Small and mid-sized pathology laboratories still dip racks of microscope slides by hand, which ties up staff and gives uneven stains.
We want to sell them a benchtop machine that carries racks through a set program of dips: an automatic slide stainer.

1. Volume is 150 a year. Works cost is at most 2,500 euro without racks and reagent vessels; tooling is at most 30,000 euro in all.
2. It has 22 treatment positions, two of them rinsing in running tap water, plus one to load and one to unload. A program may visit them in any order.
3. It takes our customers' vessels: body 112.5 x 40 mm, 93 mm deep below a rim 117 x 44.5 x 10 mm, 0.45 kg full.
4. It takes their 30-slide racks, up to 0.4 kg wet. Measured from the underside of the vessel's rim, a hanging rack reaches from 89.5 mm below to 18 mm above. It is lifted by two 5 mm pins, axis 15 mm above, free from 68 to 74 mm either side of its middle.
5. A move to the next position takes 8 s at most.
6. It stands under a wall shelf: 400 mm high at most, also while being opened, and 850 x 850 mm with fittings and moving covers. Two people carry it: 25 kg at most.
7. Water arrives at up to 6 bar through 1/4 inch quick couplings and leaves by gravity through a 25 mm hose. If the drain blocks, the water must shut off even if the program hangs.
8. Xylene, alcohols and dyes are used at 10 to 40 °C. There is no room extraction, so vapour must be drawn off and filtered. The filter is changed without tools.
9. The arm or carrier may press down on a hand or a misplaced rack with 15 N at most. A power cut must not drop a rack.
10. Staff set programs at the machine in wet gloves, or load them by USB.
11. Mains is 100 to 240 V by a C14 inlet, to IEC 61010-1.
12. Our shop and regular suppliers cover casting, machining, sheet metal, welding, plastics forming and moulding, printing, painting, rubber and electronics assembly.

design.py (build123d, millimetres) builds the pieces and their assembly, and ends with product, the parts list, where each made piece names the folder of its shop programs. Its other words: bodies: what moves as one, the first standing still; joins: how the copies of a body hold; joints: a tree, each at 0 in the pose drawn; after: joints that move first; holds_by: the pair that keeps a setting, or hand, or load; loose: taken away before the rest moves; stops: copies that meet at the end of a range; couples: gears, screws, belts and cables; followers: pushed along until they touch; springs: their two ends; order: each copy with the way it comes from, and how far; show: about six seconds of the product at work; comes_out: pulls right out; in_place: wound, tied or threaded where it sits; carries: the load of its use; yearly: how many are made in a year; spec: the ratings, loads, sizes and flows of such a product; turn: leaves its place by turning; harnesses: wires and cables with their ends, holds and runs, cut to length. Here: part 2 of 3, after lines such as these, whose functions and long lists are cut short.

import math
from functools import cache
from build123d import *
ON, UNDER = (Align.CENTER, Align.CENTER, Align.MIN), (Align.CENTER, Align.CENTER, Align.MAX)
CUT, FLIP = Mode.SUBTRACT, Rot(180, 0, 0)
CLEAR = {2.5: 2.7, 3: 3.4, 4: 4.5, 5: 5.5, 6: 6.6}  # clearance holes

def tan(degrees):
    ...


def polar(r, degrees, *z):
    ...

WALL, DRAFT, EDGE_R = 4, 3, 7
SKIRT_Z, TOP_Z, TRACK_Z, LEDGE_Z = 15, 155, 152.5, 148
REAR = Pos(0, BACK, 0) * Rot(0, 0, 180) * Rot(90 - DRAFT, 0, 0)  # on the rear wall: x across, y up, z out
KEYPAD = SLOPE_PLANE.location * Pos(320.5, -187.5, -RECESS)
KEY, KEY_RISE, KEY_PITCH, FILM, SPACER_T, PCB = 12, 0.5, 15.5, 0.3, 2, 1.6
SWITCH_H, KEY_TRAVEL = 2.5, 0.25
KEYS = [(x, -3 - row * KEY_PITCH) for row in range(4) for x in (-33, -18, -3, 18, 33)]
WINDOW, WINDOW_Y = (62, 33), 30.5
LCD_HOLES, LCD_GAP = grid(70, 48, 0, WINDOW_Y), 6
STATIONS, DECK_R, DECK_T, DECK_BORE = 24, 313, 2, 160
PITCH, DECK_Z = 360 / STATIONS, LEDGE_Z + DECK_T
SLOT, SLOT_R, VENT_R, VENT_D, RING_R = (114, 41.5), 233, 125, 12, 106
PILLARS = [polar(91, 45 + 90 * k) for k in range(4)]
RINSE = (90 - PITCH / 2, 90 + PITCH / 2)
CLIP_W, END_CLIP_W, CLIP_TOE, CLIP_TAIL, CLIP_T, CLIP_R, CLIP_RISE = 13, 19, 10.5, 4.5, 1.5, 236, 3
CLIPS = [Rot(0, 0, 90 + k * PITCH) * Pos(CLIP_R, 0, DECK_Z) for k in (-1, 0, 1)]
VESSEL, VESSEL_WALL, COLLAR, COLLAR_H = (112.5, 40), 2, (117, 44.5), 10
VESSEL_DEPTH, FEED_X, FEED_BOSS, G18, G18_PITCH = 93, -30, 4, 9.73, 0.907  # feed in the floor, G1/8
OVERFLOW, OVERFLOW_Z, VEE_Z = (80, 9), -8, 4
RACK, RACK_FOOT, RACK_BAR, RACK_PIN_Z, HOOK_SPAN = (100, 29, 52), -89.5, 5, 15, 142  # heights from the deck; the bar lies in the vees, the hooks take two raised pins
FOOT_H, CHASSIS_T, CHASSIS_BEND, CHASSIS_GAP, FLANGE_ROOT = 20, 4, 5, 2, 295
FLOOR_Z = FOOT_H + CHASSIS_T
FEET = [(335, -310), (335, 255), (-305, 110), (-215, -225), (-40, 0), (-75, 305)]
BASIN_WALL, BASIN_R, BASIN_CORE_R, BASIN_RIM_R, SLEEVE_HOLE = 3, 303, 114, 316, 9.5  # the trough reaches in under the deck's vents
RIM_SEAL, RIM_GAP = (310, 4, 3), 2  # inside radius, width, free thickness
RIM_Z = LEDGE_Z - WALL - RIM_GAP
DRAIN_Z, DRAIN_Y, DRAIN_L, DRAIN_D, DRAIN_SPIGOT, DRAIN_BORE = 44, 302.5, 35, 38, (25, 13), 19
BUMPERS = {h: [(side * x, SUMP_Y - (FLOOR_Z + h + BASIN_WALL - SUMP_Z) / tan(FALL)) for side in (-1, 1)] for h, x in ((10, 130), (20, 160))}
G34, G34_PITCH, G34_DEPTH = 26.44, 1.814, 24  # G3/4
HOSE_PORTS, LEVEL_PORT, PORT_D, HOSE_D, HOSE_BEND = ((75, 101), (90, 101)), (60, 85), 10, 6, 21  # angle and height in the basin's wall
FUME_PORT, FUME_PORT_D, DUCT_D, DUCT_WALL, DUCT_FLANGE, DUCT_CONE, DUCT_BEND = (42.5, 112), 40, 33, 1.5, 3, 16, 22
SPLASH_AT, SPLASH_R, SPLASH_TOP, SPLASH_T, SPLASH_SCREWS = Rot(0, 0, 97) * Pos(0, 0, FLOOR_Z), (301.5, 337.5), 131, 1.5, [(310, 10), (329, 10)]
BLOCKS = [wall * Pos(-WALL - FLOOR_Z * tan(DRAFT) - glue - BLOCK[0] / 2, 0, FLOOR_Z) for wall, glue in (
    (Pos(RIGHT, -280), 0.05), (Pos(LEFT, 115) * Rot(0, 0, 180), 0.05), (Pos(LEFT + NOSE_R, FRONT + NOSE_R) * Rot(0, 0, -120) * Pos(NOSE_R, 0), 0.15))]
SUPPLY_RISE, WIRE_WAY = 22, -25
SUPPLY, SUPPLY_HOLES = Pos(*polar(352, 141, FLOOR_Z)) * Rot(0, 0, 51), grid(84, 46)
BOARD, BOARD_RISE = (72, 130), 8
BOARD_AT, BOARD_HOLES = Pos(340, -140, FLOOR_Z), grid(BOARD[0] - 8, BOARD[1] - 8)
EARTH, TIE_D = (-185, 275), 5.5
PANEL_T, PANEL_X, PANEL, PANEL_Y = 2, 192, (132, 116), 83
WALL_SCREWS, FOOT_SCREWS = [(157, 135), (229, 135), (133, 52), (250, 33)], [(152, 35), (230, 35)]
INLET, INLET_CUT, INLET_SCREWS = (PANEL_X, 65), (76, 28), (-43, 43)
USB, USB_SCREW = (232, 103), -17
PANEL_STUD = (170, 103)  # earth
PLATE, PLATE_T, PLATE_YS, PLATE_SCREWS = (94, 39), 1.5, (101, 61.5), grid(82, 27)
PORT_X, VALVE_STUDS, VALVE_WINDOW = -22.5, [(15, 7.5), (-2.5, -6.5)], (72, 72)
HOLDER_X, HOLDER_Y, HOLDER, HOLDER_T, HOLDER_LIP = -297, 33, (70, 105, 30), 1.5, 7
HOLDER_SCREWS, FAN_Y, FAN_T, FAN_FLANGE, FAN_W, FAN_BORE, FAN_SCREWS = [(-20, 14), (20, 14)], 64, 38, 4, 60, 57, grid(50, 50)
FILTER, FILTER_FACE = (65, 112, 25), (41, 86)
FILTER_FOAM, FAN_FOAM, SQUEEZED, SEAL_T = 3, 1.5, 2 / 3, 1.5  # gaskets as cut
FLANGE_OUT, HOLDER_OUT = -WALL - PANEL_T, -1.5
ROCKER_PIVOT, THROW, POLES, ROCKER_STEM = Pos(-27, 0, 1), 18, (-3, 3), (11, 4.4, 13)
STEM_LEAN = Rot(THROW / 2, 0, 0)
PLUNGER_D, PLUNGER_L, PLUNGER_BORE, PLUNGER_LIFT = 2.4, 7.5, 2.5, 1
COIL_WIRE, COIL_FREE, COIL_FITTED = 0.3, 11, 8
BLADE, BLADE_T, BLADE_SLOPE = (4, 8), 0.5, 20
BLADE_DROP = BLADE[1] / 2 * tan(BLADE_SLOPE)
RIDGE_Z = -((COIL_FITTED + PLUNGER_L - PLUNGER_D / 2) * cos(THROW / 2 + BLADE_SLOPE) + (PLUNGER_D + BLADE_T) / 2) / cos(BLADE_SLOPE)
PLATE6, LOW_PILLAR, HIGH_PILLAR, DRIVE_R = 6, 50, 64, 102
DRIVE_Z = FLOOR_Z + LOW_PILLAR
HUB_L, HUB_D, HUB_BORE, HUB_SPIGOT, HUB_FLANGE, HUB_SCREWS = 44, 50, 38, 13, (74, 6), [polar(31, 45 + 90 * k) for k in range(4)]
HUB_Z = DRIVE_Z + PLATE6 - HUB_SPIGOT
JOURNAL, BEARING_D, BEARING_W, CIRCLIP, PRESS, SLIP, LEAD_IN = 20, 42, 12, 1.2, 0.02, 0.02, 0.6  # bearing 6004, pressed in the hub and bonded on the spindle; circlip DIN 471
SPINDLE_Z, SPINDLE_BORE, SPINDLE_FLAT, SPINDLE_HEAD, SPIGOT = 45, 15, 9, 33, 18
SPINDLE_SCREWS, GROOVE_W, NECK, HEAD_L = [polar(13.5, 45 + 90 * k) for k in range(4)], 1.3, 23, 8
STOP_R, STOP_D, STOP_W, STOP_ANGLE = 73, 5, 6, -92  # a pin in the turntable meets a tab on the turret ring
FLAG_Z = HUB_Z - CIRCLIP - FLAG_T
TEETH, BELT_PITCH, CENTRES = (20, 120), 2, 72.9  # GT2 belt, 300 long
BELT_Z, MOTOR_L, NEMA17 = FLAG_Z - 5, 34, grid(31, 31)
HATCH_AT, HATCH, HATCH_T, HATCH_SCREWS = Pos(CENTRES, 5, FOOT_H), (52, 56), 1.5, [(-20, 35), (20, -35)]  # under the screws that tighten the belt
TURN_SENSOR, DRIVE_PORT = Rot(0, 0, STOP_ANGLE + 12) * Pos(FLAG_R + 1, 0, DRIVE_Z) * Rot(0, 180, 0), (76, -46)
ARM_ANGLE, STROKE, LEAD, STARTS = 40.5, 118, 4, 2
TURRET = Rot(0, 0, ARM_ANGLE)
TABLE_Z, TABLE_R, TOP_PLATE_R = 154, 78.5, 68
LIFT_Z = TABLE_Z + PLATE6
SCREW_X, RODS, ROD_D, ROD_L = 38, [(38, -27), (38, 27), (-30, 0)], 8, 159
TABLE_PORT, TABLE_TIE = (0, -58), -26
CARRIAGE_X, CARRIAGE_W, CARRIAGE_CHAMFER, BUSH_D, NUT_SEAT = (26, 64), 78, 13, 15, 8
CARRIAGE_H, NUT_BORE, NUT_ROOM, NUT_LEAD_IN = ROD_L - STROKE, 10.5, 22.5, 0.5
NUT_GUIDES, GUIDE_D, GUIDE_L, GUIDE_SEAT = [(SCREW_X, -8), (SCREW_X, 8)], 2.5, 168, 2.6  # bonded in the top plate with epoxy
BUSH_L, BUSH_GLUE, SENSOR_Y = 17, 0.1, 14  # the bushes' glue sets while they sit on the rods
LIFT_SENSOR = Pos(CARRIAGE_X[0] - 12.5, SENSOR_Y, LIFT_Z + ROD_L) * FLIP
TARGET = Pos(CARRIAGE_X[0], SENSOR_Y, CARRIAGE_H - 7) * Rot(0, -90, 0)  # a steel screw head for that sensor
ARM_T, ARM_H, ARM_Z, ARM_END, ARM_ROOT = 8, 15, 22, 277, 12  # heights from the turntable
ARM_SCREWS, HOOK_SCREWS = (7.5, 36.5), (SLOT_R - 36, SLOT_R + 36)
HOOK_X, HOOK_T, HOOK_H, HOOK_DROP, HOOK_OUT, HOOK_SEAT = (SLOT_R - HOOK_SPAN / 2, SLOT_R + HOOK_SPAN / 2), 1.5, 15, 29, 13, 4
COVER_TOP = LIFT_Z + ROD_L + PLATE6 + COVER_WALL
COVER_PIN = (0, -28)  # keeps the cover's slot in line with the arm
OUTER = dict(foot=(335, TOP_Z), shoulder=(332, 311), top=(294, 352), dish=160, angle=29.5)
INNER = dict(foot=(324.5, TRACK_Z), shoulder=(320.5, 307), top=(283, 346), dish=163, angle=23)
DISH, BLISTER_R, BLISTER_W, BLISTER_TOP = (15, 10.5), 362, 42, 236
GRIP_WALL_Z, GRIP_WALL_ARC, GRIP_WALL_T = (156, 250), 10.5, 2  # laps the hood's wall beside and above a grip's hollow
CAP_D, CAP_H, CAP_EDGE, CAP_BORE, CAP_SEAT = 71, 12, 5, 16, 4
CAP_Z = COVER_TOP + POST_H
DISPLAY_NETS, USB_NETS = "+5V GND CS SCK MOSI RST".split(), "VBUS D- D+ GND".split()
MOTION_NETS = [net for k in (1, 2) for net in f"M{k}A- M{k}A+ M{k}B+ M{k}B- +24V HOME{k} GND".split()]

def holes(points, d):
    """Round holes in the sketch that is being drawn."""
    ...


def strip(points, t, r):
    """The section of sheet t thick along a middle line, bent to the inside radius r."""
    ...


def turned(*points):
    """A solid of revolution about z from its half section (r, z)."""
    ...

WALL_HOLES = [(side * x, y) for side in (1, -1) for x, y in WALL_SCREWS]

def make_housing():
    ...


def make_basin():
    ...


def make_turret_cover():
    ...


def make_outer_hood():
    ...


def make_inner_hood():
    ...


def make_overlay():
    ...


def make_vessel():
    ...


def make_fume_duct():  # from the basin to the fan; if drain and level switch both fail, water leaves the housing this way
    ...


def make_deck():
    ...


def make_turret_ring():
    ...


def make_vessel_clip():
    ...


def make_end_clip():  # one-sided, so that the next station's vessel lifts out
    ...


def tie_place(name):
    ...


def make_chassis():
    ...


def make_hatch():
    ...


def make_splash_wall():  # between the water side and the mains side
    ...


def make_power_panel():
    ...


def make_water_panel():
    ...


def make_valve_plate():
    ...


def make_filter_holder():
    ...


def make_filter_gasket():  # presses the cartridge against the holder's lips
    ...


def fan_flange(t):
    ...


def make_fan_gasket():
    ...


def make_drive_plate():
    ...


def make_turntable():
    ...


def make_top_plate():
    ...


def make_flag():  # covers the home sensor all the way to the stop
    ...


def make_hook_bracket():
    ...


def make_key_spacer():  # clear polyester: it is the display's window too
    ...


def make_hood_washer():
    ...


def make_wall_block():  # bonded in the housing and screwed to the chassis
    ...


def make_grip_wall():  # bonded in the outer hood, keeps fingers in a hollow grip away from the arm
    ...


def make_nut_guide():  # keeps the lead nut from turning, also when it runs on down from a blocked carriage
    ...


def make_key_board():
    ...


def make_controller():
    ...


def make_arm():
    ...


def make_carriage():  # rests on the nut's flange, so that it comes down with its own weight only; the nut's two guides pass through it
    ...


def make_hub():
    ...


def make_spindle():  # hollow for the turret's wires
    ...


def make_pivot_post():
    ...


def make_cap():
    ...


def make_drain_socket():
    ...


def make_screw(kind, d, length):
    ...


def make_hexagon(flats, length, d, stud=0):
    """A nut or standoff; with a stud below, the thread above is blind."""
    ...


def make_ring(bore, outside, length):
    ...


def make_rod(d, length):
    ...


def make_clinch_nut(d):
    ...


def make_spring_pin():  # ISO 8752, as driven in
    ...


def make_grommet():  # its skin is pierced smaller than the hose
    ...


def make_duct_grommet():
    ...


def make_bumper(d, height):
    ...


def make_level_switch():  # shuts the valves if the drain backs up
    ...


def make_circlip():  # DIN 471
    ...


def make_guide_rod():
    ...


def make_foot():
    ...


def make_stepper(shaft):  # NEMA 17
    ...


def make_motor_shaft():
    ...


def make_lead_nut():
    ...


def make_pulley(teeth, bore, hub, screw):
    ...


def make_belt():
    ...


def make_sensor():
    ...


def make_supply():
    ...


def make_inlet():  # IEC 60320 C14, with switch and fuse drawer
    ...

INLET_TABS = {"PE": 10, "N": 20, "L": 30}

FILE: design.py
def make_rocker():
    with BuildPart() as p:
        with BuildSketch(Plane.YZ):
            Polygon((-9, -2), (9, -2), (9, 5), (0, 3), (-9, 2.2), align=None)
        extrude(amount=6.4, both=True)
        with Locations(STEM_LEAN):
            Box(*ROCKER_STEM, align=UNDER)
            with Locations(*[(x, 0) for x in POLES]):
                Cylinder(PLUNGER_BORE / 2, ROCKER_STEM[2], align=UNDER, mode=CUT)
    return p.part


def make_rocker_plunger():
    with BuildPart() as p:
        Cylinder(PLUNGER_D / 2, PLUNGER_L - PLUNGER_D / 2, align=UNDER)
        with Locations((0, 0, PLUNGER_D / 2 - PLUNGER_L)):
            Sphere(PLUNGER_D / 2)
    return p.part


def make_contact_blade():  # drawn fixed: its small tip onto the contact is left out
    with BuildPart() as p:
        with BuildSketch(Plane.YZ):
            add(strip([(-BLADE[1] / 2, -BLADE_DROP), (0, 0), (BLADE[1] / 2, -BLADE_DROP)], BLADE_T, BLADE_T))
        extrude(amount=BLADE[0] / 2, both=True)
    return p.part


def make_cord_plug():  # IEC 60320 C13, with the cord's moulded sleeve
    with BuildPart() as p:
        with BuildSketch():
            RectangleRounded(16.8, 24.3, 2)
        extrude(amount=-17)
        with BuildSketch():
            RectangleRounded(19, 26, 3)
        extrude(amount=26, taper=3)
        with Locations((0, 0, 26)):
            Cone(6.5, 5, 13, align=ON)
    return p.part


def make_usb_socket():  # USB-B
    with BuildPart() as p:
        with Locations((0, -6, 0)):
            Box(14, 30, 22, align=UNDER)
        Box(11.5, 12.5, PANEL_T, align=ON)
        with BuildSketch(Plane.XY.offset(PANEL_T)):
            Rectangle(7.8, 8.5)
            Rectangle(3.2, 5.6, mode=CUT)
        extrude(amount=-9, mode=CUT)
        with Locations((0, USB_SCREW, 0)):
            Hole(1.5, 6)
    return p.part


VALVE_BORE_Z, VALVE_END, VALVE_LIFT = -17, 38, 4


def make_valve():  # seat, seal, spring, regulator and non-return insert are left out
    with BuildPart() as p:
        with Locations((-1, 0, 0)):
            Box(62, 24, 26, align=UNDER)
        with Locations((0, 0, -26)):
            Box(24, 22, 26, align=UNDER)
        with Locations(*VALVE_STUDS):
            Cylinder(1.5, 6, align=ON)
        with Locations(Pos(VALVE_END, 0, VALVE_BORE_Z) * Rot(0, 90, 0)):
            Cylinder(6, 10, align=UNDER)
            CounterBoreHole(2, HOSE_D / 2, 14, VALVE_END - PORT_X + 2)
        with Locations((PORT_X, 0, 0)):
            CounterBoreHole(2, 6.58, 11, -VALVE_BORE_Z)
        with Locations((0, 0, VALVE_BORE_Z + 3)):
            Cylinder(3.52, 20 + VALVE_LIFT + 1, align=UNDER, mode=CUT)
    return p.part


def make_coupling():  # quick coupling with thumb latch, G1/4; the latch is drawn fixed
    with BuildPart() as p:
        add(turned((0, -9), (6.58, -9), (6.58, 0), (8.5, 0), (8.5, 16), (8, 16), (8, 28), (9, 28), (9, 36), (0, 36)))
        with BuildSketch(Plane.XY.offset(16)):
            RegularPolygon(9.5, 6)
        extrude(amount=6)
        with Locations((0, 10, 32)):
            Box(13, 3, 7)
        with Locations((0, 0, 36)):
            CounterBoreHole(2, 5, 16)
    return p.part


def make_elbow(thread, length, flats, reach, d, bore, socket=0):
    """A threaded elbow; its mouth points along x."""
    # the collet, and the O-ring or tape that seals the thread are left out
    with BuildPart() as p:
        Cylinder(thread / 2, length, align=UNDER)
        with BuildSketch():
            RegularPolygon(flats / 2, 6, major_radius=False)
        extrude(amount=reach[0] / 4)
        Cylinder(d / 2, reach[0], align=ON)
        with Locations(Pos(0, 0, reach[0]) * Rot(0, 90, 0)):
            Sphere(d / 2 + 0.2)
            Cylinder(d / 2 - 0.1, reach[1], align=ON)
            if not socket:
                with Locations(*[(0, 0, reach[1] - 1 - 4 * k) for k in range(4)]):
                    Cone(d / 2 + 0.5, d / 2 - 0.3, 4, align=UNDER)
            Cylinder(bore / 2 - 0.1, reach[1], align=ON, mode=CUT)
        with Locations((0, 0, -length)):
            Cylinder(bore / 2, length + reach[0] + bore / 4, align=ON, mode=CUT)
        if socket:
            with Locations(Pos(reach[1], 0, reach[0]) * Rot(0, 90, 0)):
                Hole(HOSE_D / 2, socket)
    return p.part


def tube(points, d, wall, bend):
    points = [Vector(point) for point in points]
    with BuildPart() as p:
        with BuildLine() as path:
            end = points[0]
            for before, corner, after in zip(points, points[1:], points[2:]):
                into, onward = (corner - before).normalized(), (after - corner).normalized()
                leg = bend * tan(into.get_angle(onward) / 2)
                Line(end, corner - into * leg)
                end = corner + onward * leg
                TangentArc(corner - into * leg, end, tangent=into)
            Line(end, points[-1])
        with BuildSketch(Plane(points[0], z_dir=points[1] - points[0])):
            Circle(d / 2)
            Circle(d / 2 - wall, mode=CUT)
        sweep(path=path.line)
    return p.part


def make_fan():
    with BuildPart() as p:
        add(fan_flange(-FAN_T))
        with BuildSketch(Plane.XY.offset(-FAN_FLANGE)):
            Rectangle(FAN_W, FAN_W)
            holes([(0, 0)], FAN_W + 1)
        extrude(amount=2 * FAN_FLANGE - FAN_T, mode=CUT)
        Cylinder(13, 3, align=UNDER)
        Box(58, 3, 3, align=UNDER)
        Box(3, 58, 3, align=UNDER)
        Cylinder(1.5, 15, align=UNDER)
    return p.part


def make_fan_rotor():
    with BuildPart() as p:
        with Locations((0, 0, -19.1)):
            Cylinder(13, 32)
            with PolarLocations(19.5, 7):
                Box(14, 1, 20, rotation=(35, 0, 0))
        Cylinder(1.53, 15.1, align=UNDER, mode=CUT)
    return p.part


def make_filter():
    with BuildPart() as p:
        Box(*FILTER, align=ON)
        chamfer(p.edges(), 1.2)
        for z in (0, FILTER[2]):
            with Locations((0, 0, z)):
                Box(*FILTER_FACE, 3, mode=CUT)
        with BuildSketch():  # the mesh; the charcoal behind it is left out
            with GridLocations(8, 8, 5, 10):
                Rectangle(4.8, 4.8, rotation=45)
            with GridLocations(8, 8, 4, 9):
                Rectangle(4.8, 4.8, rotation=45)
        extrude(amount=FILTER[2], mode=CUT)
    return p.part


def make_key_switch():
    with BuildPart() as p:
        Box(4.2, 3.2, 1.9, align=ON)
        with Locations((0, 0, 0.9)):
            Cylinder(1.03, 1, align=ON, mode=CUT)
    return p.part


def make_display():
    with BuildPart() as p:
        with BuildSketch(Plane.XY.offset(-LCD_GAP)):
            with Locations((0, WINDOW_Y)):
                Rectangle(76, 54)
            holes(LCD_HOLES, CLEAR[2.5])
        extrude(amount=-PCB)
        with Locations((0, WINDOW_Y, -LCD_GAP)):
            Box(70, 41, LCD_GAP - 0.2, align=ON)
            with Locations((0, 15, -PCB)):
                Box(14, 4.5, 6, align=UNDER)
    return p.part


def make_rack():  # for 30 slides of 76 x 26
    (length, width, height), bar, lug, hook = RACK, VEE_Z + RACK_BAR / 2, COLLAR[0] / 2 + 0.5, HOOK_SPAN / 2
    with BuildPart() as p:
        with Locations((0, 0, RACK_FOOT)):
            Box(*RACK, align=ON)
            Box(length - 8, width - 8, height, align=ON, mode=CUT)
        with Locations((0, 0, RACK_FOOT + 1.5)), GridLocations(3, 0, 30, 1):
            Box(1.6, 26.5, height, align=ON, mode=CUT)
        with Locations((0, 0, RACK_FOOT + height / 2)), GridLocations(30, 0, 3, 1):
            Box(27, width, height - 20, mode=CUT)
        with BuildPart() as hanger:
            with BuildSketch(Plane.XZ):
                with Locations((length / 2, bar)):
                    Rectangle(4, bar - RACK_FOOT - height, align=Align.MAX)
            extrude(amount=2, both=True)
            with BuildSketch(Plane.XZ):
                Polygon((lug, bar - 3), (lug + 4, bar - 3), (hook - 3, RACK_PIN_Z - 3), (hook - 3, RACK_PIN_Z + 3), (lug + 3, RACK_PIN_Z + 3), (lug, COLLAR_H), align=None)
            extrude(amount=4, both=True)
            for x0, x1, z in ((0, lug + 1, bar), (hook - 4, hook + 3, RACK_PIN_Z)):
                with Locations(Pos(x0, 0, z) * Rot(0, 90, 0)):
                    Cylinder(RACK_BAR / 2, x1 - x0, align=ON)
        mirror(hanger.part, Plane.YZ)
    return p.part


# Places
VESSELS = [Rot(0, 0, angle) * Pos(SLOT_R, 0, DECK_Z) for angle in RINSE]
FEED_REACH, FEED_THREAD, FAN_GAP = (9, 20), FEED_BOSS + VESSEL_WALL, FAN_FOAM * SQUEEZED
FEEDS = [v * Pos(FEED_X, 0, -VESSEL_DEPTH - FEED_BOSS) * Rot(0, 0, -25) * FLIP for v in VESSELS]
PLATES = [REAR * Pos(-PANEL_X, y, -WALL) for y in PLATE_YS]
PANELS, INLET_AT, USB_AT = REAR * Pos(0, 0, FLANGE_OUT), REAR * Pos(*INLET, -WALL), REAR * Pos(*USB, FLANGE_OUT)
HOLDER_AT = REAR * Pos(HOLDER_X, HOLDER_Y, HOLDER_OUT)
FAN_AT, FILTER_AT = HOLDER_AT * Pos(0, FAN_Y, -FAN_GAP), HOLDER_AT * Pos(0, HOLDER_T + FILTER[1] / 2, HOLDER_T + FILTER_FOAM * SQUEEZED)
DUCT_AT, SUPPLY_AT = FAN_AT * Pos(0, 0, -FAN_T - FAN_GAP) * FLIP, SUPPLY * Pos(0, 0, SUPPLY_RISE)
DRAIN_AT = Pos(0, DRAIN_Y, DRAIN_Z) * Rot(-90, 0, 0)
DRAIN_ELBOW_AT = DRAIN_AT * Pos(0, 0, DRAIN_L + 5) * Rot(0, 0, 12)
MOTOR_AT, LIFT_MOTOR_AT = Pos(CENTRES, 0, DRIVE_Z + PLATE6) * Rot(0, 180, 0), TURRET * Pos(SCREW_X, 0, TABLE_Z)
LIFT_AT = TURRET * Pos(0, 0, LIFT_Z)
HOOK_AT = LIFT_AT * Pos(0, -ARM_T / 2, ARM_Z)
ROCKER_AT, PLUG_AT = INLET_AT * ROCKER_PIVOT, INLET_AT * Pos(-7, 0, 3)
ROCKER_PLUNGERS = [ROCKER_AT * STEM_LEAN * Pos(x, 0, -COIL_FITTED) for x in POLES]


def in_basin_wall(angle, z):
    """On the wet face, z pointing into the basin."""
    return Rot(0, 0, angle) * Pos(BASIN_R - (RIM_Z - z) * tan(DRAFT), 0, z) * Rot(0, DRAFT - 90, 0)


LEVEL_AT, STUD_AT = in_basin_wall(*LEVEL_PORT), PANELS * Pos(*PANEL_STUD) * FLIP
EARTHS = [Pos(*EARTH, FLOOR_Z), STUD_AT]
HOLDER_STUDS = [HOLDER_AT * Pos(*s) * FLIP for s in HOLDER_SCREWS + [(x, FAN_Y + y) for x, y in FAN_SCREWS]]


def at(place, *point):
    return list((place * Pos(*point)).position)


def way(place, *direction):
    return list(Vector(at(place, *direction)) - place.position)


def make_hose(k):
    """From a valve, through the basin's wall, down between two stations and into the vessel's floor."""
    (angle, z), mouth = HOSE_PORTS[k], at(FEEDS[k], FEED_REACH[1] - 12, 0, FEED_REACH[0])
    valve = [at(PLATES[k], x, 0, VALVE_BORE_Z) for x in (VALVE_END - 14, VALVE_END + 14)]
    round_wall = [polar(329, angle - 8, z)] * k
    return tube([*valve, *round_wall, polar(330, angle, z), polar(274, angle, z), polar(274, angle, mouth[2]), at(FEEDS[k], 38, 0, FEED_REACH[0]), mouth], HOSE_D, 1, HOSE_BEND)


if __name__ == "__main__":
    pan3, pan4, button = make_screw("pan", 3, 6), make_screw("pan", 4, 8), make_screw("button", 2.5, 4)
    flush3, sensor_screw = make_screw("flush", 3, 10), make_screw("pan", 3, 12)
    foot, end_clip, vessel, plate, valve, coupling = make_foot(), make_end_clip(), make_vessel(), make_valve_plate(), make_valve(), make_coupling()
    feed, rod, sensor, washer, plunger = make_elbow(G18, FEED_THREAD, 13, FEED_REACH, 11, 4, 12), make_guide_rod(), make_sensor(), make_hood_washer(), make_rod(7, 20)
    switch, stem, block, grommet = make_key_switch(), make_rod(2, 1.35), make_wall_block(), make_grommet()
    bearings = [Pos(0, 0, z) for z in (HUB_Z, HUB_Z + HUB_L - BEARING_W)]  # each as two plain rings
    assembly = Compound(children=[
        Location() * make_chassis(),  # Chassis-1
        *[Pos(*p, FOOT_H) * foot for p in FEET],  # Foot
        *[Pos(*p, FOOT_H - 8) * FLIP * make_screw("pan", 4, 12) for p in FEET],  # Foot screw
        HATCH_AT * Pos(0, 0, -HATCH_T) * make_hatch(),  # Hatch-1
        *[HATCH_AT * Pos(*s, -HATCH_T) * FLIP * make_screw("pan", 4, 6) for s in HATCH_SCREWS],  # Hatch screw
        SPLASH_AT * make_splash_wall(),  # Splash wall-1
        *[SPLASH_AT * Pos(*s, SPLASH_T) * make_screw("pan", 4, 6) for s in SPLASH_SCREWS],  # Splash screw
        *[Pos(*p, FLOOR_Z) * FLIP * make_bumper(20, 10) for p in BUMPERS[10]],  # Basin bumper
        *[Pos(*p, FLOOR_Z) * FLIP * make_bumper(30, 20) for p in BUMPERS[20]],  # High bumper
        Location() * make_housing(),  # Housing-1
        *[REAR * Pos(*p, 0) * make_screw("pan", 4, 10) for p in WALL_HOLES],  # Housing screw
        *[PANELS * Pos(*p) * FLIP * make_clinch_nut(4) for p in WALL_HOLES],  # Housing nut
        *[b * block for b in BLOCKS],  # Wall block
        *[b * Pos(0, 0, -CHASSIS_T) * FLIP * make_screw("pan", 4, 16) for b in BLOCKS],  # Block screw
        Location() * make_basin(),  # Basin-1
        Pos(0, 0, LEDGE_Z - WALL) * FLIP * make_ring(2 * RIM_SEAL[0], 2 * sum(RIM_SEAL[:2]), RIM_SEAL[2]),  # Rim seal-1
        in_basin_wall(*FUME_PORT) * make_duct_grommet(),  # Duct grommet-1
        *[in_basin_wall(*port) * grommet for port in HOSE_PORTS],  # Hose grommet
        LEVEL_AT * make_level_switch(),  # Level switch-1
        LEVEL_AT * Pos(0, 0, -0.1) * make_ring(PORT_D, 15, 1.5),  # Level seal-1
        LEVEL_AT * Pos(0, 0, -BASIN_WALL) * FLIP * make_hexagon(16, 5, PORT_D),  # Level nut-1
        *[Pos(*p, DRIVE_Z + PLATE6 + HIGH_PILLAR) * make_ring(4.3, 16, 1) for p in PILLARS],  # Basin washer
        *[Pos(*p, LEDGE_Z - BASIN_WALL) * make_ring(4.3, 8, BASIN_WALL) for p in PILLARS],  # Deck spacer
        DRAIN_AT * make_drain_socket(),  # Drain socket-1
        DRAIN_ELBOW_AT * make_elbow(G34, 22, 29, (30, 37), 25, 18),  # Drain elbow-1
        Pos(0, 0, LEDGE_Z) * make_deck(),  # Deck-1
        Pos(0, 0, DECK_Z) * make_turret_ring(),  # Turret ring-1
        *[Pos(*p, DECK_Z + DECK_T) * make_screw("pan", 4, 16) for p in PILLARS],  # Deck screw
        *[v * vessel for v in VESSELS],  # Rinse vessel
        *[f * feed for f in FEEDS],  # Feed elbow
        VESSELS[1] * make_rack(),  # Slide rack-1
        *[c * make_ring(4.3, 8, CLIP_RISE) for c in CLIPS],  # Clip spacer
        CLIPS[1] * Pos(0, 0, CLIP_RISE) * make_vessel_clip(),  # Vessel clip-1
        *[c * Pos(0, 0, CLIP_RISE) * Rot(0, 0, 180 * k) * end_clip for k, c in enumerate(CLIPS[::2])],  # End clip
        *[c * Pos(0, 0, CLIP_RISE + CLIP_T) * make_screw("pan", 4, 10) for c in CLIPS],  # Clip screw
        *[c * Pos(0, 0, -DECK_T) * FLIP * make_clinch_nut(4) for c in CLIPS],  # Clip nut
        Location() * make_hose(0),  # Short hose-1
        Location() * make_hose(1),  # Long hose-1
        PANELS * make_water_panel(),  # Water panel-1
        PANELS * make_power_panel(),  # Power panel-1
        *[REAR * Pos(side * x, y, -WALL) * pan4 for side in (1, -1) for x, y in FOOT_SCREWS],  # Panel screw
        *[p * plate for p in PLATES],  # Valve plate
        *[p * Pos(*s, PLATE_T) * pan3 for p in PLATES for s in PLATE_SCREWS],  # Plate screw
        *[p * Pos(*s, -PANEL_T) * FLIP * make_clinch_nut(3) for p in PLATES for s in PLATE_SCREWS],  # Plate nut
        *[p * valve for p in PLATES],  # Valve
        *[p * Pos(0, 0, VALVE_BORE_Z - 17) * plunger for p in PLATES],  # Valve plunger
        *[p * Pos(*s, PLATE_T) * make_hexagon(5.5, 2.4, 3) for p in PLATES for s in VALVE_STUDS],  # Valve nut
        *[p * Pos(PORT_X, 0, 0) * make_ring(13.2, 17, SEAL_T) for p in PLATES],  # Coupling seal
        *[p * Pos(PORT_X, 0, 0.8 * SEAL_T) * coupling for p in PLATES],  # Water coupling
        INLET_AT * make_inlet(),  # Inlet-1
        ROCKER_AT * make_rocker(),  # Rocker-1
        *[p * make_ring(PLUNGER_D - 2 * COIL_WIRE, PLUNGER_D, COIL_FITTED) for p in ROCKER_PLUNGERS],  # Rocker spring
        *[p * make_rocker_plunger() for p in ROCKER_PLUNGERS],  # Rocker plunger
        *[ROCKER_AT * Pos(x, 0, RIDGE_Z) * make_contact_blade() for x in POLES],  # Contact blade
        *[INLET_AT * Pos(x, 0, 3) * make_screw("flush", 3, 8) for x in INLET_SCREWS],  # Inlet screw
        *[INLET_AT * Pos(x, 0, -PANEL_T) * FLIP * make_clinch_nut(3) for x in INLET_SCREWS],  # Inlet nut
        PLUG_AT * make_cord_plug(),  # Cord plug-1
        USB_AT * make_usb_socket(),  # USB socket-1
        USB_AT * Pos(0, USB_SCREW, PANEL_T) * pan3,  # USB screw-1
        HOLDER_AT * make_filter_holder(),  # Filter holder-1
        *[s * Pos(0, 0, -HOLDER_T) * make_rod(3, 12) for s in HOLDER_STUDS],  # Holder stud
        *[s * Pos(0, 0, FAN_GAP + FAN_FLANGE if k > 1 else CHASSIS_T) * make_hexagon(5.5, 4, 3) for k, s in enumerate(HOLDER_STUDS)],  # Holder nut
        FILTER_AT * make_filter(),  # Filter-1
        FILTER_AT * Pos(0, 0, -FILTER_FOAM * SQUEEZED) * make_filter_gasket(),  # Filter gasket-1
        FAN_AT * make_fan(),  # Fan-1
        FAN_AT * make_fan_rotor(),  # Fan rotor-1
        *[face * Pos(0, 0, (FAN_GAP - FAN_FOAM) / 2) * make_fan_gasket() for face in (FAN_AT, DUCT_AT * FLIP)],  # Fan gasket
        DUCT_AT * make_fume_duct(),  # Fume duct-1
        *[DUCT_AT * Pos(*s, DUCT_FLANGE) * make_screw("socket", 3, 14) for s in FAN_SCREWS],  # Duct screw
        *[FAN_AT * Pos(*s, FAN_FLANGE - FAN_T) * make_hexagon(5.5, 4, 3) for s in FAN_SCREWS],  # Duct nut
        SUPPLY_AT * make_supply(),  # Power supply-1
        *[SUPPLY * Pos(*s) * make_ring(3.2, 8, SUPPLY_RISE) for s in SUPPLY_HOLES],  # Supply spacer
        *[SUPPLY * Pos(*s, -CHASSIS_T) * FLIP * make_ring(3.2, 7, 0.5) for s in SUPPLY_HOLES],  # Supply washer
        *[SUPPLY * Pos(*s, -CHASSIS_T - 0.5) * FLIP * make_screw("pan", 3, 30) for s in SUPPLY_HOLES],  # Supply screw
        Pos(*EARTH, FOOT_H) * FLIP * make_screw("pan", 4, 12),  # Earth stud-1
        STUD_AT * Pos(0, 0, -PANEL_T) * make_rod(4, 12),  # Panel stud-1
        *[e * Pos(0, 0, 0.8) * make_ring(4.3, 8, 0.8) for e in EARTHS],  # Earth washer
        *[e * Pos(0, 0, 1.6) * make_hexagon(7, 3.2, 4) for e in EARTHS],  # Earth nut
        *[BOARD_AT * Pos(*h) * make_hexagon(5.5, BOARD_RISE, 3, 6) for h in BOARD_HOLES],  # Board standoff
        BOARD_AT * Pos(0, 0, BOARD_RISE) * make_controller(),  # Controller-1
        *[BOARD_AT * Pos(*h, BOARD_RISE + PCB) * pan3 for h in BOARD_HOLES],  # Board screw
        KEYPAD * make_key_board(),  # Key board-1
        *[KEYPAD * Pos(*key, PCB) * switch for key in KEYS],  # Key switch
        *[KEYPAD * Pos(*key, PCB + SWITCH_H - 1.35) * stem for key in KEYS],  # Key button
        KEYPAD * Pos(0, 0, PCB) * make_key_spacer(),  # Key spacer-1
        KEYPAD * Pos(0, 0, PCB + SPACER_T) * make_overlay(),  # Overlay-1
        KEYPAD * make_display(),  # Display-1
        *[KEYPAD * Pos(*h, -LCD_GAP) * make_hexagon(5, LCD_GAP, 2.5) for h in LCD_HOLES],  # Display standoff
        *[KEYPAD * Pos(*h) * side * button for side in (Pos(0, 0, PCB), Pos(0, 0, -LCD_GAP - PCB) * FLIP) for h in LCD_HOLES],  # Display screw
        *[Pos(*p, FLOOR_Z) * make_hexagon(8, LOW_PILLAR, 4) for p in PILLARS],  # Low pillar
        *[Pos(*p, FOOT_H) * FLIP * make_screw("pan", 4, 12) for p in PILLARS],  # Pillar screw
        Pos(0, 0, DRIVE_Z) * make_drive_plate(),  # Drive plate-1
        *[Pos(*p, DRIVE_Z + PLATE6) * make_hexagon(8, HIGH_PILLAR, 4, 14) for p in PILLARS],  # High pillar
        Pos(0, 0, HUB_Z) * make_hub(),  # Hub-1
        *[Pos(*p, DRIVE_Z + PLATE6 + HUB_FLANGE[1]) * make_screw("socket", 4, 12) for p in HUB_SCREWS],  # Hub screw
        *[b * make_ring(27.1, BEARING_D, BEARING_W) for b in bearings],  # Bearing outer
        *[b * make_ring(JOURNAL, 27, BEARING_W) for b in bearings],  # Bearing inner
        TURRET * Pos(0, 0, SPINDLE_Z) * make_spindle(),  # Spindle-1
        Pos(0, 0, HUB_Z - CIRCLIP) * make_circlip(),  # Circlip-1
        TURRET * Pos(0, 0, FLAG_Z) * make_flag(),  # Flag-1
        LIFT_AT * Pos(STOP_R, 0, -10) * make_spring_pin(),  # Stop pin-1
        TURRET * Pos(0, 0, BELT_Z) * make_pulley(TEETH[1], JOURNAL, 32, 4),  # Large pulley-1
        TURRET * Pos(SPINDLE_FLAT + 6, 0, BELT_Z - 9) * Rot(0, 90, 0) * make_screw("set", 4, 6),  # Large set screw-1
        MOTOR_AT * make_stepper(5),  # Turn motor-1
        MOTOR_AT * make_motor_shaft(),  # Turn shaft-1
        *[MOTOR_AT * Pos(*s, PLATE6) * make_ring(3.2, 7, 0.5) for s in NEMA17],  # Motor washer
        *[MOTOR_AT * Pos(*s, PLATE6 + 0.5) * make_screw("socket", 3, 10) for s in NEMA17],  # Turn motor screw
        Pos(CENTRES, 0, BELT_Z) * Rot(0, 180, 0) * make_pulley(TEETH[0], 5, 14, 3),  # Small pulley-1
        Pos(CENTRES - 6, 0, BELT_Z + 9) * Rot(0, -90, 0) * make_screw("set", 3, 4),  # Small set screw-1
        Pos(0, 0, BELT_Z) * make_belt(),  # Belt-1
        TURN_SENSOR * sensor,  # Home sensor-1
        TURRET * LIFT_SENSOR * sensor,  # Lift sensor-1
        *[s * Pos(-4, 0, 7) * sensor_screw for s in (TURN_SENSOR, TURRET * LIFT_SENSOR)],  # Sensor screw
        TURRET * Pos(0, 0, TABLE_Z) * make_turntable(),  # Turntable-1
        *[LIFT_AT * Pos(*s) * make_screw("flush", 3, 12) for s in SPINDLE_SCREWS],  # Turntable screw
        LIFT_MOTOR_AT * make_stepper(8),  # Lift motor-1
        LIFT_MOTOR_AT * Pos(0, 0, -10) * make_rod(8, 160),  # Lead screw-1
        *[LIFT_MOTOR_AT * Pos(*s, PLATE6) * flush3 for s in NEMA17],  # Lift motor screw
        *[LIFT_AT * Pos(*r) * rod for r in RODS],  # Guide rod
        *[LIFT_AT * Pos(*r, -PLATE6) * FLIP * make_screw("socket", 4, 14) for r in RODS],  # Rod screw
        LIFT_AT * make_carriage(),  # Carriage-1
        LIFT_AT * TARGET * make_screw("flush", 5, 10),  # Target screw-1
        *[LIFT_AT * Pos(*r, z) * make_ring(ROD_D + 0.02, BUSH_D, BUSH_L) for z in (1, CARRIAGE_H - BUSH_L - 1) for r in RODS[:2]],  # Linear bush
        LIFT_AT * Pos(SCREW_X, 0, NUT_SEAT) * make_lead_nut(),  # Lead nut-1
        *[LIFT_AT * Pos(*g, ROD_L + PLATE6 - GUIDE_L) * make_nut_guide() for g in NUT_GUIDES],  # Nut guide
        LIFT_AT * Pos(0, 0, ROD_L) * make_top_plate(),  # Top plate-1
        *[LIFT_AT * Pos(*r, ROD_L + PLATE6) * make_screw("flush", 4, 14) for r in RODS],  # Top screw
        TURRET * Pos(*COVER_PIN, COVER_TOP - 10.5) * make_spring_pin(),  # Cover pin-1
        TURRET * make_turret_cover(),  # Turret cover-1
        LIFT_AT * make_arm(),  # Arm-1
        *[LIFT_AT * Pos(CARRIAGE_X[1] + ARM_ROOT, 0, z) * Rot(0, 90, 0) * make_screw("socket", 4, 20) for z in ARM_SCREWS],  # Arm screw
        HOOK_AT * make_hook_bracket(),  # Hook bracket-1
        *[HOOK_AT * Pos(x, -HOOK_T, 0) * Rot(90, 0, 0) * pan4 for x in HOOK_SCREWS],  # Hook screw
        Pos(0, 0, COVER_TOP) * make_pivot_post(),  # Pivot post-1
        Rot(0, 0, INNER["angle"]) * make_inner_hood(),  # Inner hood-1
        Rot(0, 0, OUTER["angle"]) * make_outer_hood(),  # Outer hood-1
        *[Rot(0, 0, OUTER["angle"] + a) * make_grip_wall() for a in (0, 180 - GRIP_WALL_ARC)],  # Grip wall
        *[Pos(0, 0, half["top"][1] - DISH[1] + 0.05) * washer for half in (INNER, OUTER)],  # Hood washer
        Pos(0, 0, CAP_Z) * make_cap(),  # Cap-1
        Pos(0, 0, CAP_Z + CAP_SEAT) * make_ring(6.4, 12, 1.6),  # Cap washer-1
        Pos(0, 0, CAP_Z + CAP_SEAT + 1.6) * make_screw("socket", 6, 30),  # Cap screw-1
        Pos(0, 0, CAP_Z + CAP_H) * turned((0, 2), (8, 1.6), (10, 0), (7.5, 0), (7.5, -2), (CAP_BORE / 2 + 0.2, -2), (7.5, -4), (CAP_BORE / 2 + 0.2, -4), (7.5, -6), (6.5, -6), (6.5, 0), (0, 0)),  # Cap plug-1
    ])


def made(material, finish, **more):
    return {"material": material, "finish": finish, **more}


def bought(name, material, finish, grams, **more):
    return {"bought": name, "material": material, "finish": finish, "grams": grams, **more}


def thread(d, pitch, start, end, male=False):
    return {"male": male, "d": d, "pitch": pitch, "from": list(start), "to": list(end)}


def tapped(d, points, z0, z1, male=False):
    return [thread(d, {2.5: 0.45, 3: 0.5, 4: 0.7}[d], (*p, z0), (*p, z1), male) for p in points]


def copies(name, count):
    return [f"{name}-{k + 1}" for k in range(count)]


def put(names, direction=(0, 0, 1), travel=40):
    return {"put": [names] if isinstance(names, str) else names, "from": list(direction), "travel": travel}


def standoff(d, length, flats, stud=0):
    threads = tapped(d, [(0, 0)], length, length - min(length - 1, 12) if stud else 0) + tapped(d, [(0, 0)] * bool(stud), 0, -stud, True)
    return bought(f"hexagon standoff M{d} x {length}" + f" + {stud}" * bool(stud), "brass", "nickel", round(0.007 * (flats ** 2 - d ** 2) * (length + stud / 2), 1), threads=threads)


STEEL, ALU, WHITE, BLACK = "stainless steel 304", "aluminium 6061-T6", "white plastic", "black plastic"
MADE = {
    "Housing": made("ABS V0", "white paint"), "Basin": made("HDPE", WHITE), "Turret cover": made("ABS", "white paint"),
    "Outer hood": made("PETG", "clear"), "Grip wall": made("PETG", "clear"), "Inner hood": made("PETG", "clear"), "Overlay": made("PET", "#dfe3ea plastic"),
    "Rinse vessel": made("PP", WHITE, threads=[thread(G18, G18_PITCH, (FEED_X, 0, -VESSEL_DEPTH - FEED_BOSS), (FEED_X, 0, VESSEL_WALL - VESSEL_DEPTH))]),
    "Deck": made(STEEL, "brushed steel"), "Turret ring": made(STEEL, "brushed steel"), "Vessel clip": made(STEEL, "steel"),
    "Valve plate": made(STEEL, "steel"), "Hook bracket": made(STEEL, "steel"), "Flag": made("stainless steel 430", "steel"),
    "Chassis": made("aluminium 5052-H32", "aluminium"), "Power panel": made("steel DC01", "dark grey paint"),
    "Water panel": made("steel DC01", "black paint"), "Filter holder": made("steel DC01", "black paint"),
    "Drive plate": made(ALU, "aluminium"), "Turntable": made(ALU, "aluminium"), "Top plate": made(ALU, "aluminium"),
    "Key spacer": made("PET", "clear"), "Hood washer": made("acetal (POM)", WHITE),
    "Key board": made("FR4", "green"), "Controller": made("FR4", "green"),
    "Arm": made(ALU, "black anodised aluminium"), "Carriage": made(ALU, "aluminium"), "Hub": made(ALU, "aluminium"),
    "Spindle": made("stainless steel 303", "steel"), "Pivot post": made("acetal (POM)", WHITE), "Cap": made("acetal (POM)", BLACK),
    "Drain socket": made("HDPE", WHITE, threads=[thread(G34, G34_PITCH, (0, 0, DRAIN_L), (0, 0, DRAIN_L - 20))]),
    "Wall block": made("ABS", WHITE), "End clip": made(STEEL, "steel"), "Hatch": made(STEEL, "steel"), "Splash wall": made(STEEL, "steel"),
    "Fume duct": made("PA12", WHITE), "Filter gasket": made("foam", "black rubber"), "Fan gasket": made("foam", "black rubber"), "Nut guide": made(STEEL, "steel"),
}

STANDARD = {  # set screws and the screws of spindle, motors and turret go in with medium threadlocker
    "ISO7045 M3x6": ["Plate screw", "USB screw", "Board screw"], "ISO7045 M3x30": ["Supply screw"], "ISO7045 M3x12": ["Sensor screw"], "ISO7045 M4x10": ["Housing screw", "Clip screw"],
    "ISO7045 M4x8": ["Panel screw", "Hook screw"], "ISO7045 M4x12": ["Foot screw", "Pillar screw", "Earth stud"], "ISO7045 M4x16": ["Deck screw", "Block screw"],
    "ISO10642 M5x10": ["Target screw"], "ISO7380 M2.5x4": ["Display screw"], "ISO4762 M3x10": ["Turn motor screw"], "ISO4762 M4x12": ["Hub screw"],
    "ISO4762 M4x14": ["Rod screw"], "ISO4762 M4x20": ["Arm screw"], "ISO4762 M6x30": ["Cap screw"], "ISO10642 M3x8": ["Inlet screw"],
    "ISO10642 M3x10": ["Lift motor screw"], "ISO10642 M3x12": ["Turntable screw"], "ISO10642 M4x14": ["Top screw"], "ISO4026 M3x4": ["Small set screw"],
    "ISO4026 M4x6": ["Large set screw"], "ISO7089 M3": ["Motor washer", "Supply washer"], "ISO7089 M6": ["Cap washer"], "ISO4032 M3": ["Valve nut"], "ISO4032 M4": ["Earth nut"],
    "CLINCH M3": ["Plate nut", "Inlet nut"], "CLINCH M4": ["Housing nut"], "STUD M3x12": ["Holder stud"], "STUD M4x12": ["Panel stud"], "ISO10511 M3": ["Holder nut", "Duct nut"],
    "ISO4035 M10x1": ["Level nut"], "FOOT 20x10": ["Basin bumper"], "FOOT 30x20": ["High bumper"], "BEARING 6004": ["Bearing outer", "Bearing inner"],
    "ISO7045 M4x6": ["Hatch screw", "Splash screw"], "ISO4762 M3x14": ["Duct screw"],
}
TURN_MOTOR, LIFT_MOTOR = "stepper motor NEMA 17 x 34 with JST PH socket, 0.26 N m, 1 A", "stepper motor NEMA 17 x 34 with JST PH socket and lead screw Tr8 x 4 (P2) x 150, 0.26 N m, 1 A"
VALVE, FAN = "water solenoid valve 2/2 with 1 l/min flow regulator and non-return insert, 10 bar, 24 V 3 W, closed at rest, G1/4 to 6 mm push-in", "axial fan 60 x 60 x 38, brushless, potted motor, 24 V 4 W, 60 m3/h"
POWER_ENTRY, HOSE = f"power entry module, IEC C14 with two-pole switch and two fuses, 250 V 2 A, operating force 5 N, each pole sprung at 0.74 N/mm, free length {COIL_FREE}", "LDPE hose 6 x 4"
KEY_SWITCH, SLEEVE = "low tactile switch 4.2 x 3.2 x 2.5, surface mount, 1.6 N", "spacer sleeve 4.3 x 8 x 3"
SPRING_PIN, SENSOR = "slotted spring pin ISO 8752 5 x 10, heavy duty", "inductive proximity switch 23 x 8 x 7, NPN, 24 V, encapsulated"
BOUGHT = {
    "Foot": bought("rubber foot 25 x 20 with steel washer, M4", "rubber", "black rubber", 10),
    "Rim seal": bought("self-adhesive closed-cell PE foam tape 4 x 3", "foam", "black rubber", 2),
    "Duct grommet": bought("push-in rubber grommet for a 40 mm hole, 40 x 32, 3 mm panel", "rubber FKM", WHITE, 7, flexible=True),
    "Coupling seal": bought("flat seal for G1/4, 13.2 x 17 x 1.5", "rubber EPDM", "black rubber", 0.2),
    "Basin washer": bought("large washer 4.3 x 16 x 1", STEEL, "steel", 1.5), "Supply spacer": bought("spacer sleeve 3.2 x 8 x 22", "aluminium", "aluminium", 2.5),
    "Slide rack": bought("30-slide staining rack with hanger", "acetal", "#e4ddc4 plastic", 30, prop=True),
    "Hose grommet": bought("push-in rubber grommet with skin, for a 10 mm hole, 3 mm panel", "rubber FKM", "black rubber", 0.8, flexible=True),
    "Level switch": bought("optical level switch M10 x 1, 5 V 15 mA, open collector", "PA12", BLACK, 4, threads=[thread(PORT_D, 1, (0, 0, 0), (0, 0, -11), True)]),
    "Level seal": bought("flat seal 10 x 15 x 1.5", "rubber FKM", "black rubber", 0.3),
    **{name: bought(SPRING_PIN, "spring steel", "oiled spring steel", 0.9) for name in ("Stop pin", "Cover pin")},
    "Drain elbow": bought("hose elbow G3/4 x 25", "PP", WHITE, 20, threads=[thread(G34, G34_PITCH, (0, 0, 0), (0, 0, -22), True)]),
    "Feed elbow": bought("low swivel push-in elbow G1/8 with captive O-ring, 6 mm tube", "PP", "grey plastic", 4, threads=[thread(G18, G18_PITCH, (0, 0, 0), (0, 0, -FEED_THREAD), True)]),
    "Clip nut": bought("CLINCH M4", "stainless steel 17-4PH", "stainless steel", 0.7),  # precipitation-hardened, type SP for stainless sheet
    "Clip spacer": bought(SLEEVE, STEEL, "steel", 1), "Deck spacer": bought(SLEEVE, STEEL, "steel", 1),
    "Short hose": bought(HOSE, "LDPE", WHITE, 6, flexible=True, tube=HOSE_D), "Long hose": bought(HOSE, "LDPE", WHITE, 8, flexible=True, tube=HOSE_D),
    "Valve": bought(VALVE, "PPS-GF40", BLACK, 95, threads=[thread(13.16, 1.337, (PORT_X, 0, 0), (PORT_X, 0, -11)), *tapped(3, VALVE_STUDS, 0, 6, True)]),
    "Valve plunger": bought(VALVE, "stainless steel 430", "steel", 5),
    "Water coupling": bought("quick coupling with thumb latch, G1/4", "acetal", WHITE, 12, threads=[thread(13.16, 1.337, (0, 0, 0), (0, 0, -9), True)]),
    "Inlet": bought(POWER_ENTRY, "PA6", BLACK, 70), "Rocker": bought(POWER_ENTRY, "PA6", BLACK, 1.8),
    "Rocker spring": bought(POWER_ENTRY, "spring steel", "steel", 0.05), "Rocker plunger": bought(POWER_ENTRY, "PA6", WHITE, 0.04), "Contact blade": bought(POWER_ENTRY, "brass", "brass", 0.15),
    "Cord plug": bought("mains cord with C13 plug", "PVC", "dark grey plastic", 25),
    "USB socket": bought("USB-B panel socket with lead", "PVC", BLACK, 12, threads=tapped(3, [(0, USB_SCREW)], 0, -6)),
    "Key switch": bought(KEY_SWITCH, "PA6", BLACK, 0.05), "Key button": bought(KEY_SWITCH, "PA6", BLACK, 0.005),
    "Filter": bought("charcoal filter cartridge 65 x 112 x 25", "aluminium", "aluminium", 120),
    "Fan": bought(FAN, "PBT-GF30", BLACK, 70), "Fan rotor": bought(FAN, "PBT-GF30", BLACK, 40),
    "Power supply": bought("enclosed power supply 100-240 V to 24 V 65 W, JST VH headers", "aluminium", "aluminium", 240, threads=tapped(3, SUPPLY_HOLES, 0, 4)),
    "Display": bought("graphic LCD module 128 x 64, serial, 5 V 0.3 W", "glass", "#2f55b4 plastic", 40),
    "Board standoff": standoff(3, BOARD_RISE, 5.5, 6), "Display standoff": standoff(2.5, LCD_GAP, 5),
    "Low pillar": standoff(4, LOW_PILLAR, 8), "High pillar": standoff(4, HIGH_PILLAR, 8, 14),
    "Circlip": bought("shaft circlip DIN 471 20 x 1.2", "spring steel", "blackened steel", 1.3),
    "Large pulley": bought("timing pulley GT2, 120 teeth, 6 mm belt, bore 20", "aluminium", "aluminium", 120, threads=[thread(4, 0.7, (10, 0, -9), (16, 0, -9))]),
    "Small pulley": bought("timing pulley GT2, 20 teeth, 6 mm belt, bore 5, hub 14", "aluminium", "aluminium", 6, threads=[thread(3, 0.5, (2.5, 0, -9), (7, 0, -9))]),
    "Belt": bought("timing belt GT2, 6 wide, endless, 300 long", "rubber", "black rubber", 3, flexible=True),
    "Turn motor": bought(TURN_MOTOR, "steel", "black paint", 215, threads=tapped(3, NEMA17, 0, -4.5)), "Turn shaft": bought(TURN_MOTOR, "stainless steel 303", "steel", 5),
    "Lift motor": bought(LIFT_MOTOR, "steel", "black paint", 215, threads=tapped(3, NEMA17, 0, -4.5)),
    "Lead screw": bought(LIFT_MOTOR, STEEL, "steel", 55, threads=[thread(8, LEAD / STARTS, (0, 0, 13), (0, 0, 160), True)]),
    "Lead nut": bought("flange nut Tr8 x 4 (P2), flange holes 3.5", "brass", "brass", 12, threads=[thread(8, LEAD / STARTS, (0, 0, -3.5), (0, 0, 11.5))]),
    **{name: bought(f"{SENSOR}, sensing at its {face}", "PBT-GF30", "dark grey plastic", 3) for name, face in (("Home sensor", "broad face"), ("Lift sensor", "end face"))},
    "Guide rod": bought(f"hardened linear shaft 8 x {ROD_L}, ends tapped M4", "stainless steel 440C", "ground steel", 60, threads=tapped(4, [(0, 0)], 0, 10) + tapped(4, [(0, 0)], ROD_L, ROD_L - 10)),
    "Linear bush": bought("stainless linear ball bush 8 x 15 x 17, short, without seals", "stainless steel 440C", "steel", 11),
    "Earth washer": bought("toothed lock washer DIN 6798 A 4.3", "spring steel", "zinc steel", 0.2),
    "Cap plug": bought("ribbed plug for a 16 mm bore, domed head 20", "HDPE", BLACK, 1),
}
UP, DOWN, OUT, IN = [0, 0, 1], [0, 0, -1], way(REAR, 0, 0, 1), way(REAR, 0, 0, -1)
ALONG, FACE, BEHIND = way(TURRET, 1, 0, 0), way(KEYPAD, 0, 0, 1), way(KEYPAD, 0, 0, -1)
STOP_GAP = math.degrees(math.asin((STOP_W + STOP_D) / 2 / STOP_R))
TURN = [STOP_ANGLE + STOP_GAP - ARM_ANGLE, STOP_ANGLE + 360 - STOP_GAP - ARM_ANGLE]
RATIO, LIFT_TURNS = TEETH[1] / TEETH[0], 360 * STROKE / LEAD
SHUT = 180 + INNER["angle"] - OUTER["angle"]
PICK_UP = DECK_Z + RACK_PIN_Z - RACK_BAR / 2 - (LIFT_Z + ARM_Z - HOOK_DROP + HOOK_SEAT)  # the lift at which the hooks take a rack's weight
RACK_LIFT, BESIDE = STROKE - PICK_UP, 4  # the hooks go down so many degrees short of a station
OPEN_AT, SHUT_AT = [at(Rot(0, 0, OUTER["angle"]), side * (BLISTER_R - 16), BLISTER_W + 1, 197) for side in (1, -1)]  # the hand pushes a blister's flank


def header(ref, board="Controller-1"):
    return {"board": board, "ref": ref}


def end(copy, by, place, point, out, row=(1, 0, 0), **more):
    return {"on": copy, "by": by, "at": at(place, *point), "out": way(place, *out), "row": way(place, *row), **more}


def tie(copy, place, point, along):
    return {"tie": copy, "at": at(place, *point), "along": way(place, *along)}


def chassis_ties(*names):
    return {name: tie("Chassis-1", tie_place(name), (0, 0, FLOOR_Z + 3), (1, 0, 0)) for name in names}


def wires(nets, first, to, pins, size, colours, amps):
    """From the controller's pins, counted from first, to the pins of a unit."""
    return [[net, f"ctl.{first + k}", f"{to}.{pin}", f"{size} {colour}", amps] for k, (net, pin, colour) in enumerate(zip(nets, pins, colours.split()))]


COLOURS, LEFT_TIES = "red black white yellow green blue orange violet grey", [f"left{k}" for k in range(7)]
MOTOR_SOCKET, SENSOR_LEAD = ((0, -26, 5 - MOTOR_L), (0, -1, 0)), ((-11.5, 0, 3.5), (-1, 0, 0), (0, 1, 0))
HARNESSES = [
    {"name": "Mains", "after": "Inlet screw-1",
     "ends": {"inlet": end("Inlet-1", "spade 4.8", INLET_AT, (25, 0, -32), DOWN, pins={net: at(INLET_AT, INLET_TABS[net], 0, -32) for net in "LN"}), "supply": end("Power supply-1", "JST VH 3", SUPPLY_AT, (46, 0, 32), UP, (0, 1, 0))},
     "runs": [["inlet", 62, "supply"]], "wires": [["L", "inlet.L", "supply.1", "0.75 mm2 brown", 0.6], ["N", "inlet.N", "supply.3", "0.75 mm2 blue", 0.6]]},
    {"name": "Earth", "after": "Inlet screw-1",
     "ends": {"inlet": end("Inlet-1", "spade 4.8", INLET_AT, (INLET_TABS["PE"], 0, -32), DOWN), "chassis": end("Earth stud-1", "ring M4", EARTHS[0], (0, 0, 0), (0, -1, 0), UP),
              "panel": end("Panel stud-1", "ring M4", EARTHS[1], (0, 0, 0), (1, 0, 0), UP)},
     "runs": [["inlet", 60, "chassis"], ["inlet", 80, "panel"]], "wires": [["PE", "inlet.1", f"{stud}.1", "0.75 mm2 green-yellow"] for stud in ("chassis", "panel")]},
    {"name": "Supply and USB", "after": "USB screw-1",
     "ends": {"ctl": header("J1"), "data": header("J2"), "supply": end("Power supply-1", "JST VH 2", SUPPLY_AT, (-46, 0, 32), UP, (0, 1, 0)), "usb": end("USB socket-1", "lead", USB_AT, (0, 0, -22), DOWN)},
     "holds": {**chassis_ties("lead0", "lead1", *LEFT_TIES), "rear": {"at": polar(322, 163, FLOOR_Z + 6), "along": polar(1, 253, 0)}, "front": {"at": polar(335, 321, FLOOR_Z + 12), "along": polar(1, 30, 0)}},
     "runs": [["supply", 135, "rear", 41, *[step for name in LEFT_TIES[:-1] for step in (name, 133)], LEFT_TIES[-1], 82, "front", 75, "ctl"], ["front", 90, "data"], ["usb", 115, "lead0", 77, "lead1", 80, "rear"]],
     "wires": wires(["VIN", "GND"], 1, "supply", (1, 2), "AWG20", COLOURS, 2),
     "cables": [{"kind": "USB cable", "d": 3.5, "from": "data", "to": "usb", "cores": [[net, str(k + 1), str(k + 1), colour, 0.1] for k, (net, colour) in enumerate(zip(USB_NETS, ("red", "white", "green", "black")))]}]},
    {"name": "Motion", "after": "Board screw-1",  # the turret's wires go down through the spindle before the controller's plug goes on
     "ends": {"ctl": {**header("J3"), "fitted_in_place": True}, "motor1": end("Turn motor-1", "JST PH 6", MOTOR_AT, *MOTOR_SOCKET), "sensor1": end("Home sensor-1", "lead", TURN_SENSOR, *SENSOR_LEAD),
              "motor2": end("Lift motor-1", "JST PH 6", LIFT_MOTOR_AT, *MOTOR_SOCKET), "sensor2": end("Lift sensor-1", "lead", TURRET * LIFT_SENSOR, *SENSOR_LEAD)},
     "holds": {**chassis_ties("mouth", "floor", "core", "hub"), "below": {"at": polar(95, WIRE_WAY, FLOOR_Z + 4), "along": polar(1, WIRE_WAY, 0)},
               "table": tie("Turntable-1", LIFT_AT, (0, TABLE_TIE, 2), (0, -1, 0)), "above": {"at": at(LIFT_AT, 0, -40, 6), "along": way(TURRET, 0, -1, 0)},
               **{name: tie("Guide rod-3", LIFT_AT, (RODS[2][0], side * (ROD_D / 2 + 1.5), z), UP) for name, side, z in (("rod foot", -1, 45), ("rod top", -1, ROD_L - 35))}},
     "runs": [["ctl", 60, "mouth"], {"via": ["mouth", 98, "floor", 98, "core"], "cover": "sleeve"}, ["core", 26, "below", 58, "hub"],
              {"via": ["hub", 206, [0, 0, SPINDLE_Z], [0, 0, LIFT_Z], "table"], "cover": "braid"}, ["table", 16, "above"],
              ["below", 95, [*DRIVE_PORT, DRIVE_Z], "motor1"], ["below", 115, polar(72, -45, 40), polar(88, -72, 55), "sensor1"],
              ["above", 90, at(LIFT_AT, *TABLE_PORT, -PLATE6), "motor2"], ["above", 70, "rod foot", 80, "rod top", 60, "sensor2"]],
     "wires": [wire for k, first in ((1, 1), (2, 8)) for wire in wires(MOTION_NETS[first - 1:], first, f"motor{k}", (1, 3, 4, 6), "AWG26 flex", "black green red blue", 0.8)
               + wires(MOTION_NETS[first + 3:], first + 4, f"sensor{k}", (1, 2, 3), "AWG26 flex", "brown black blue", 0.02)]},
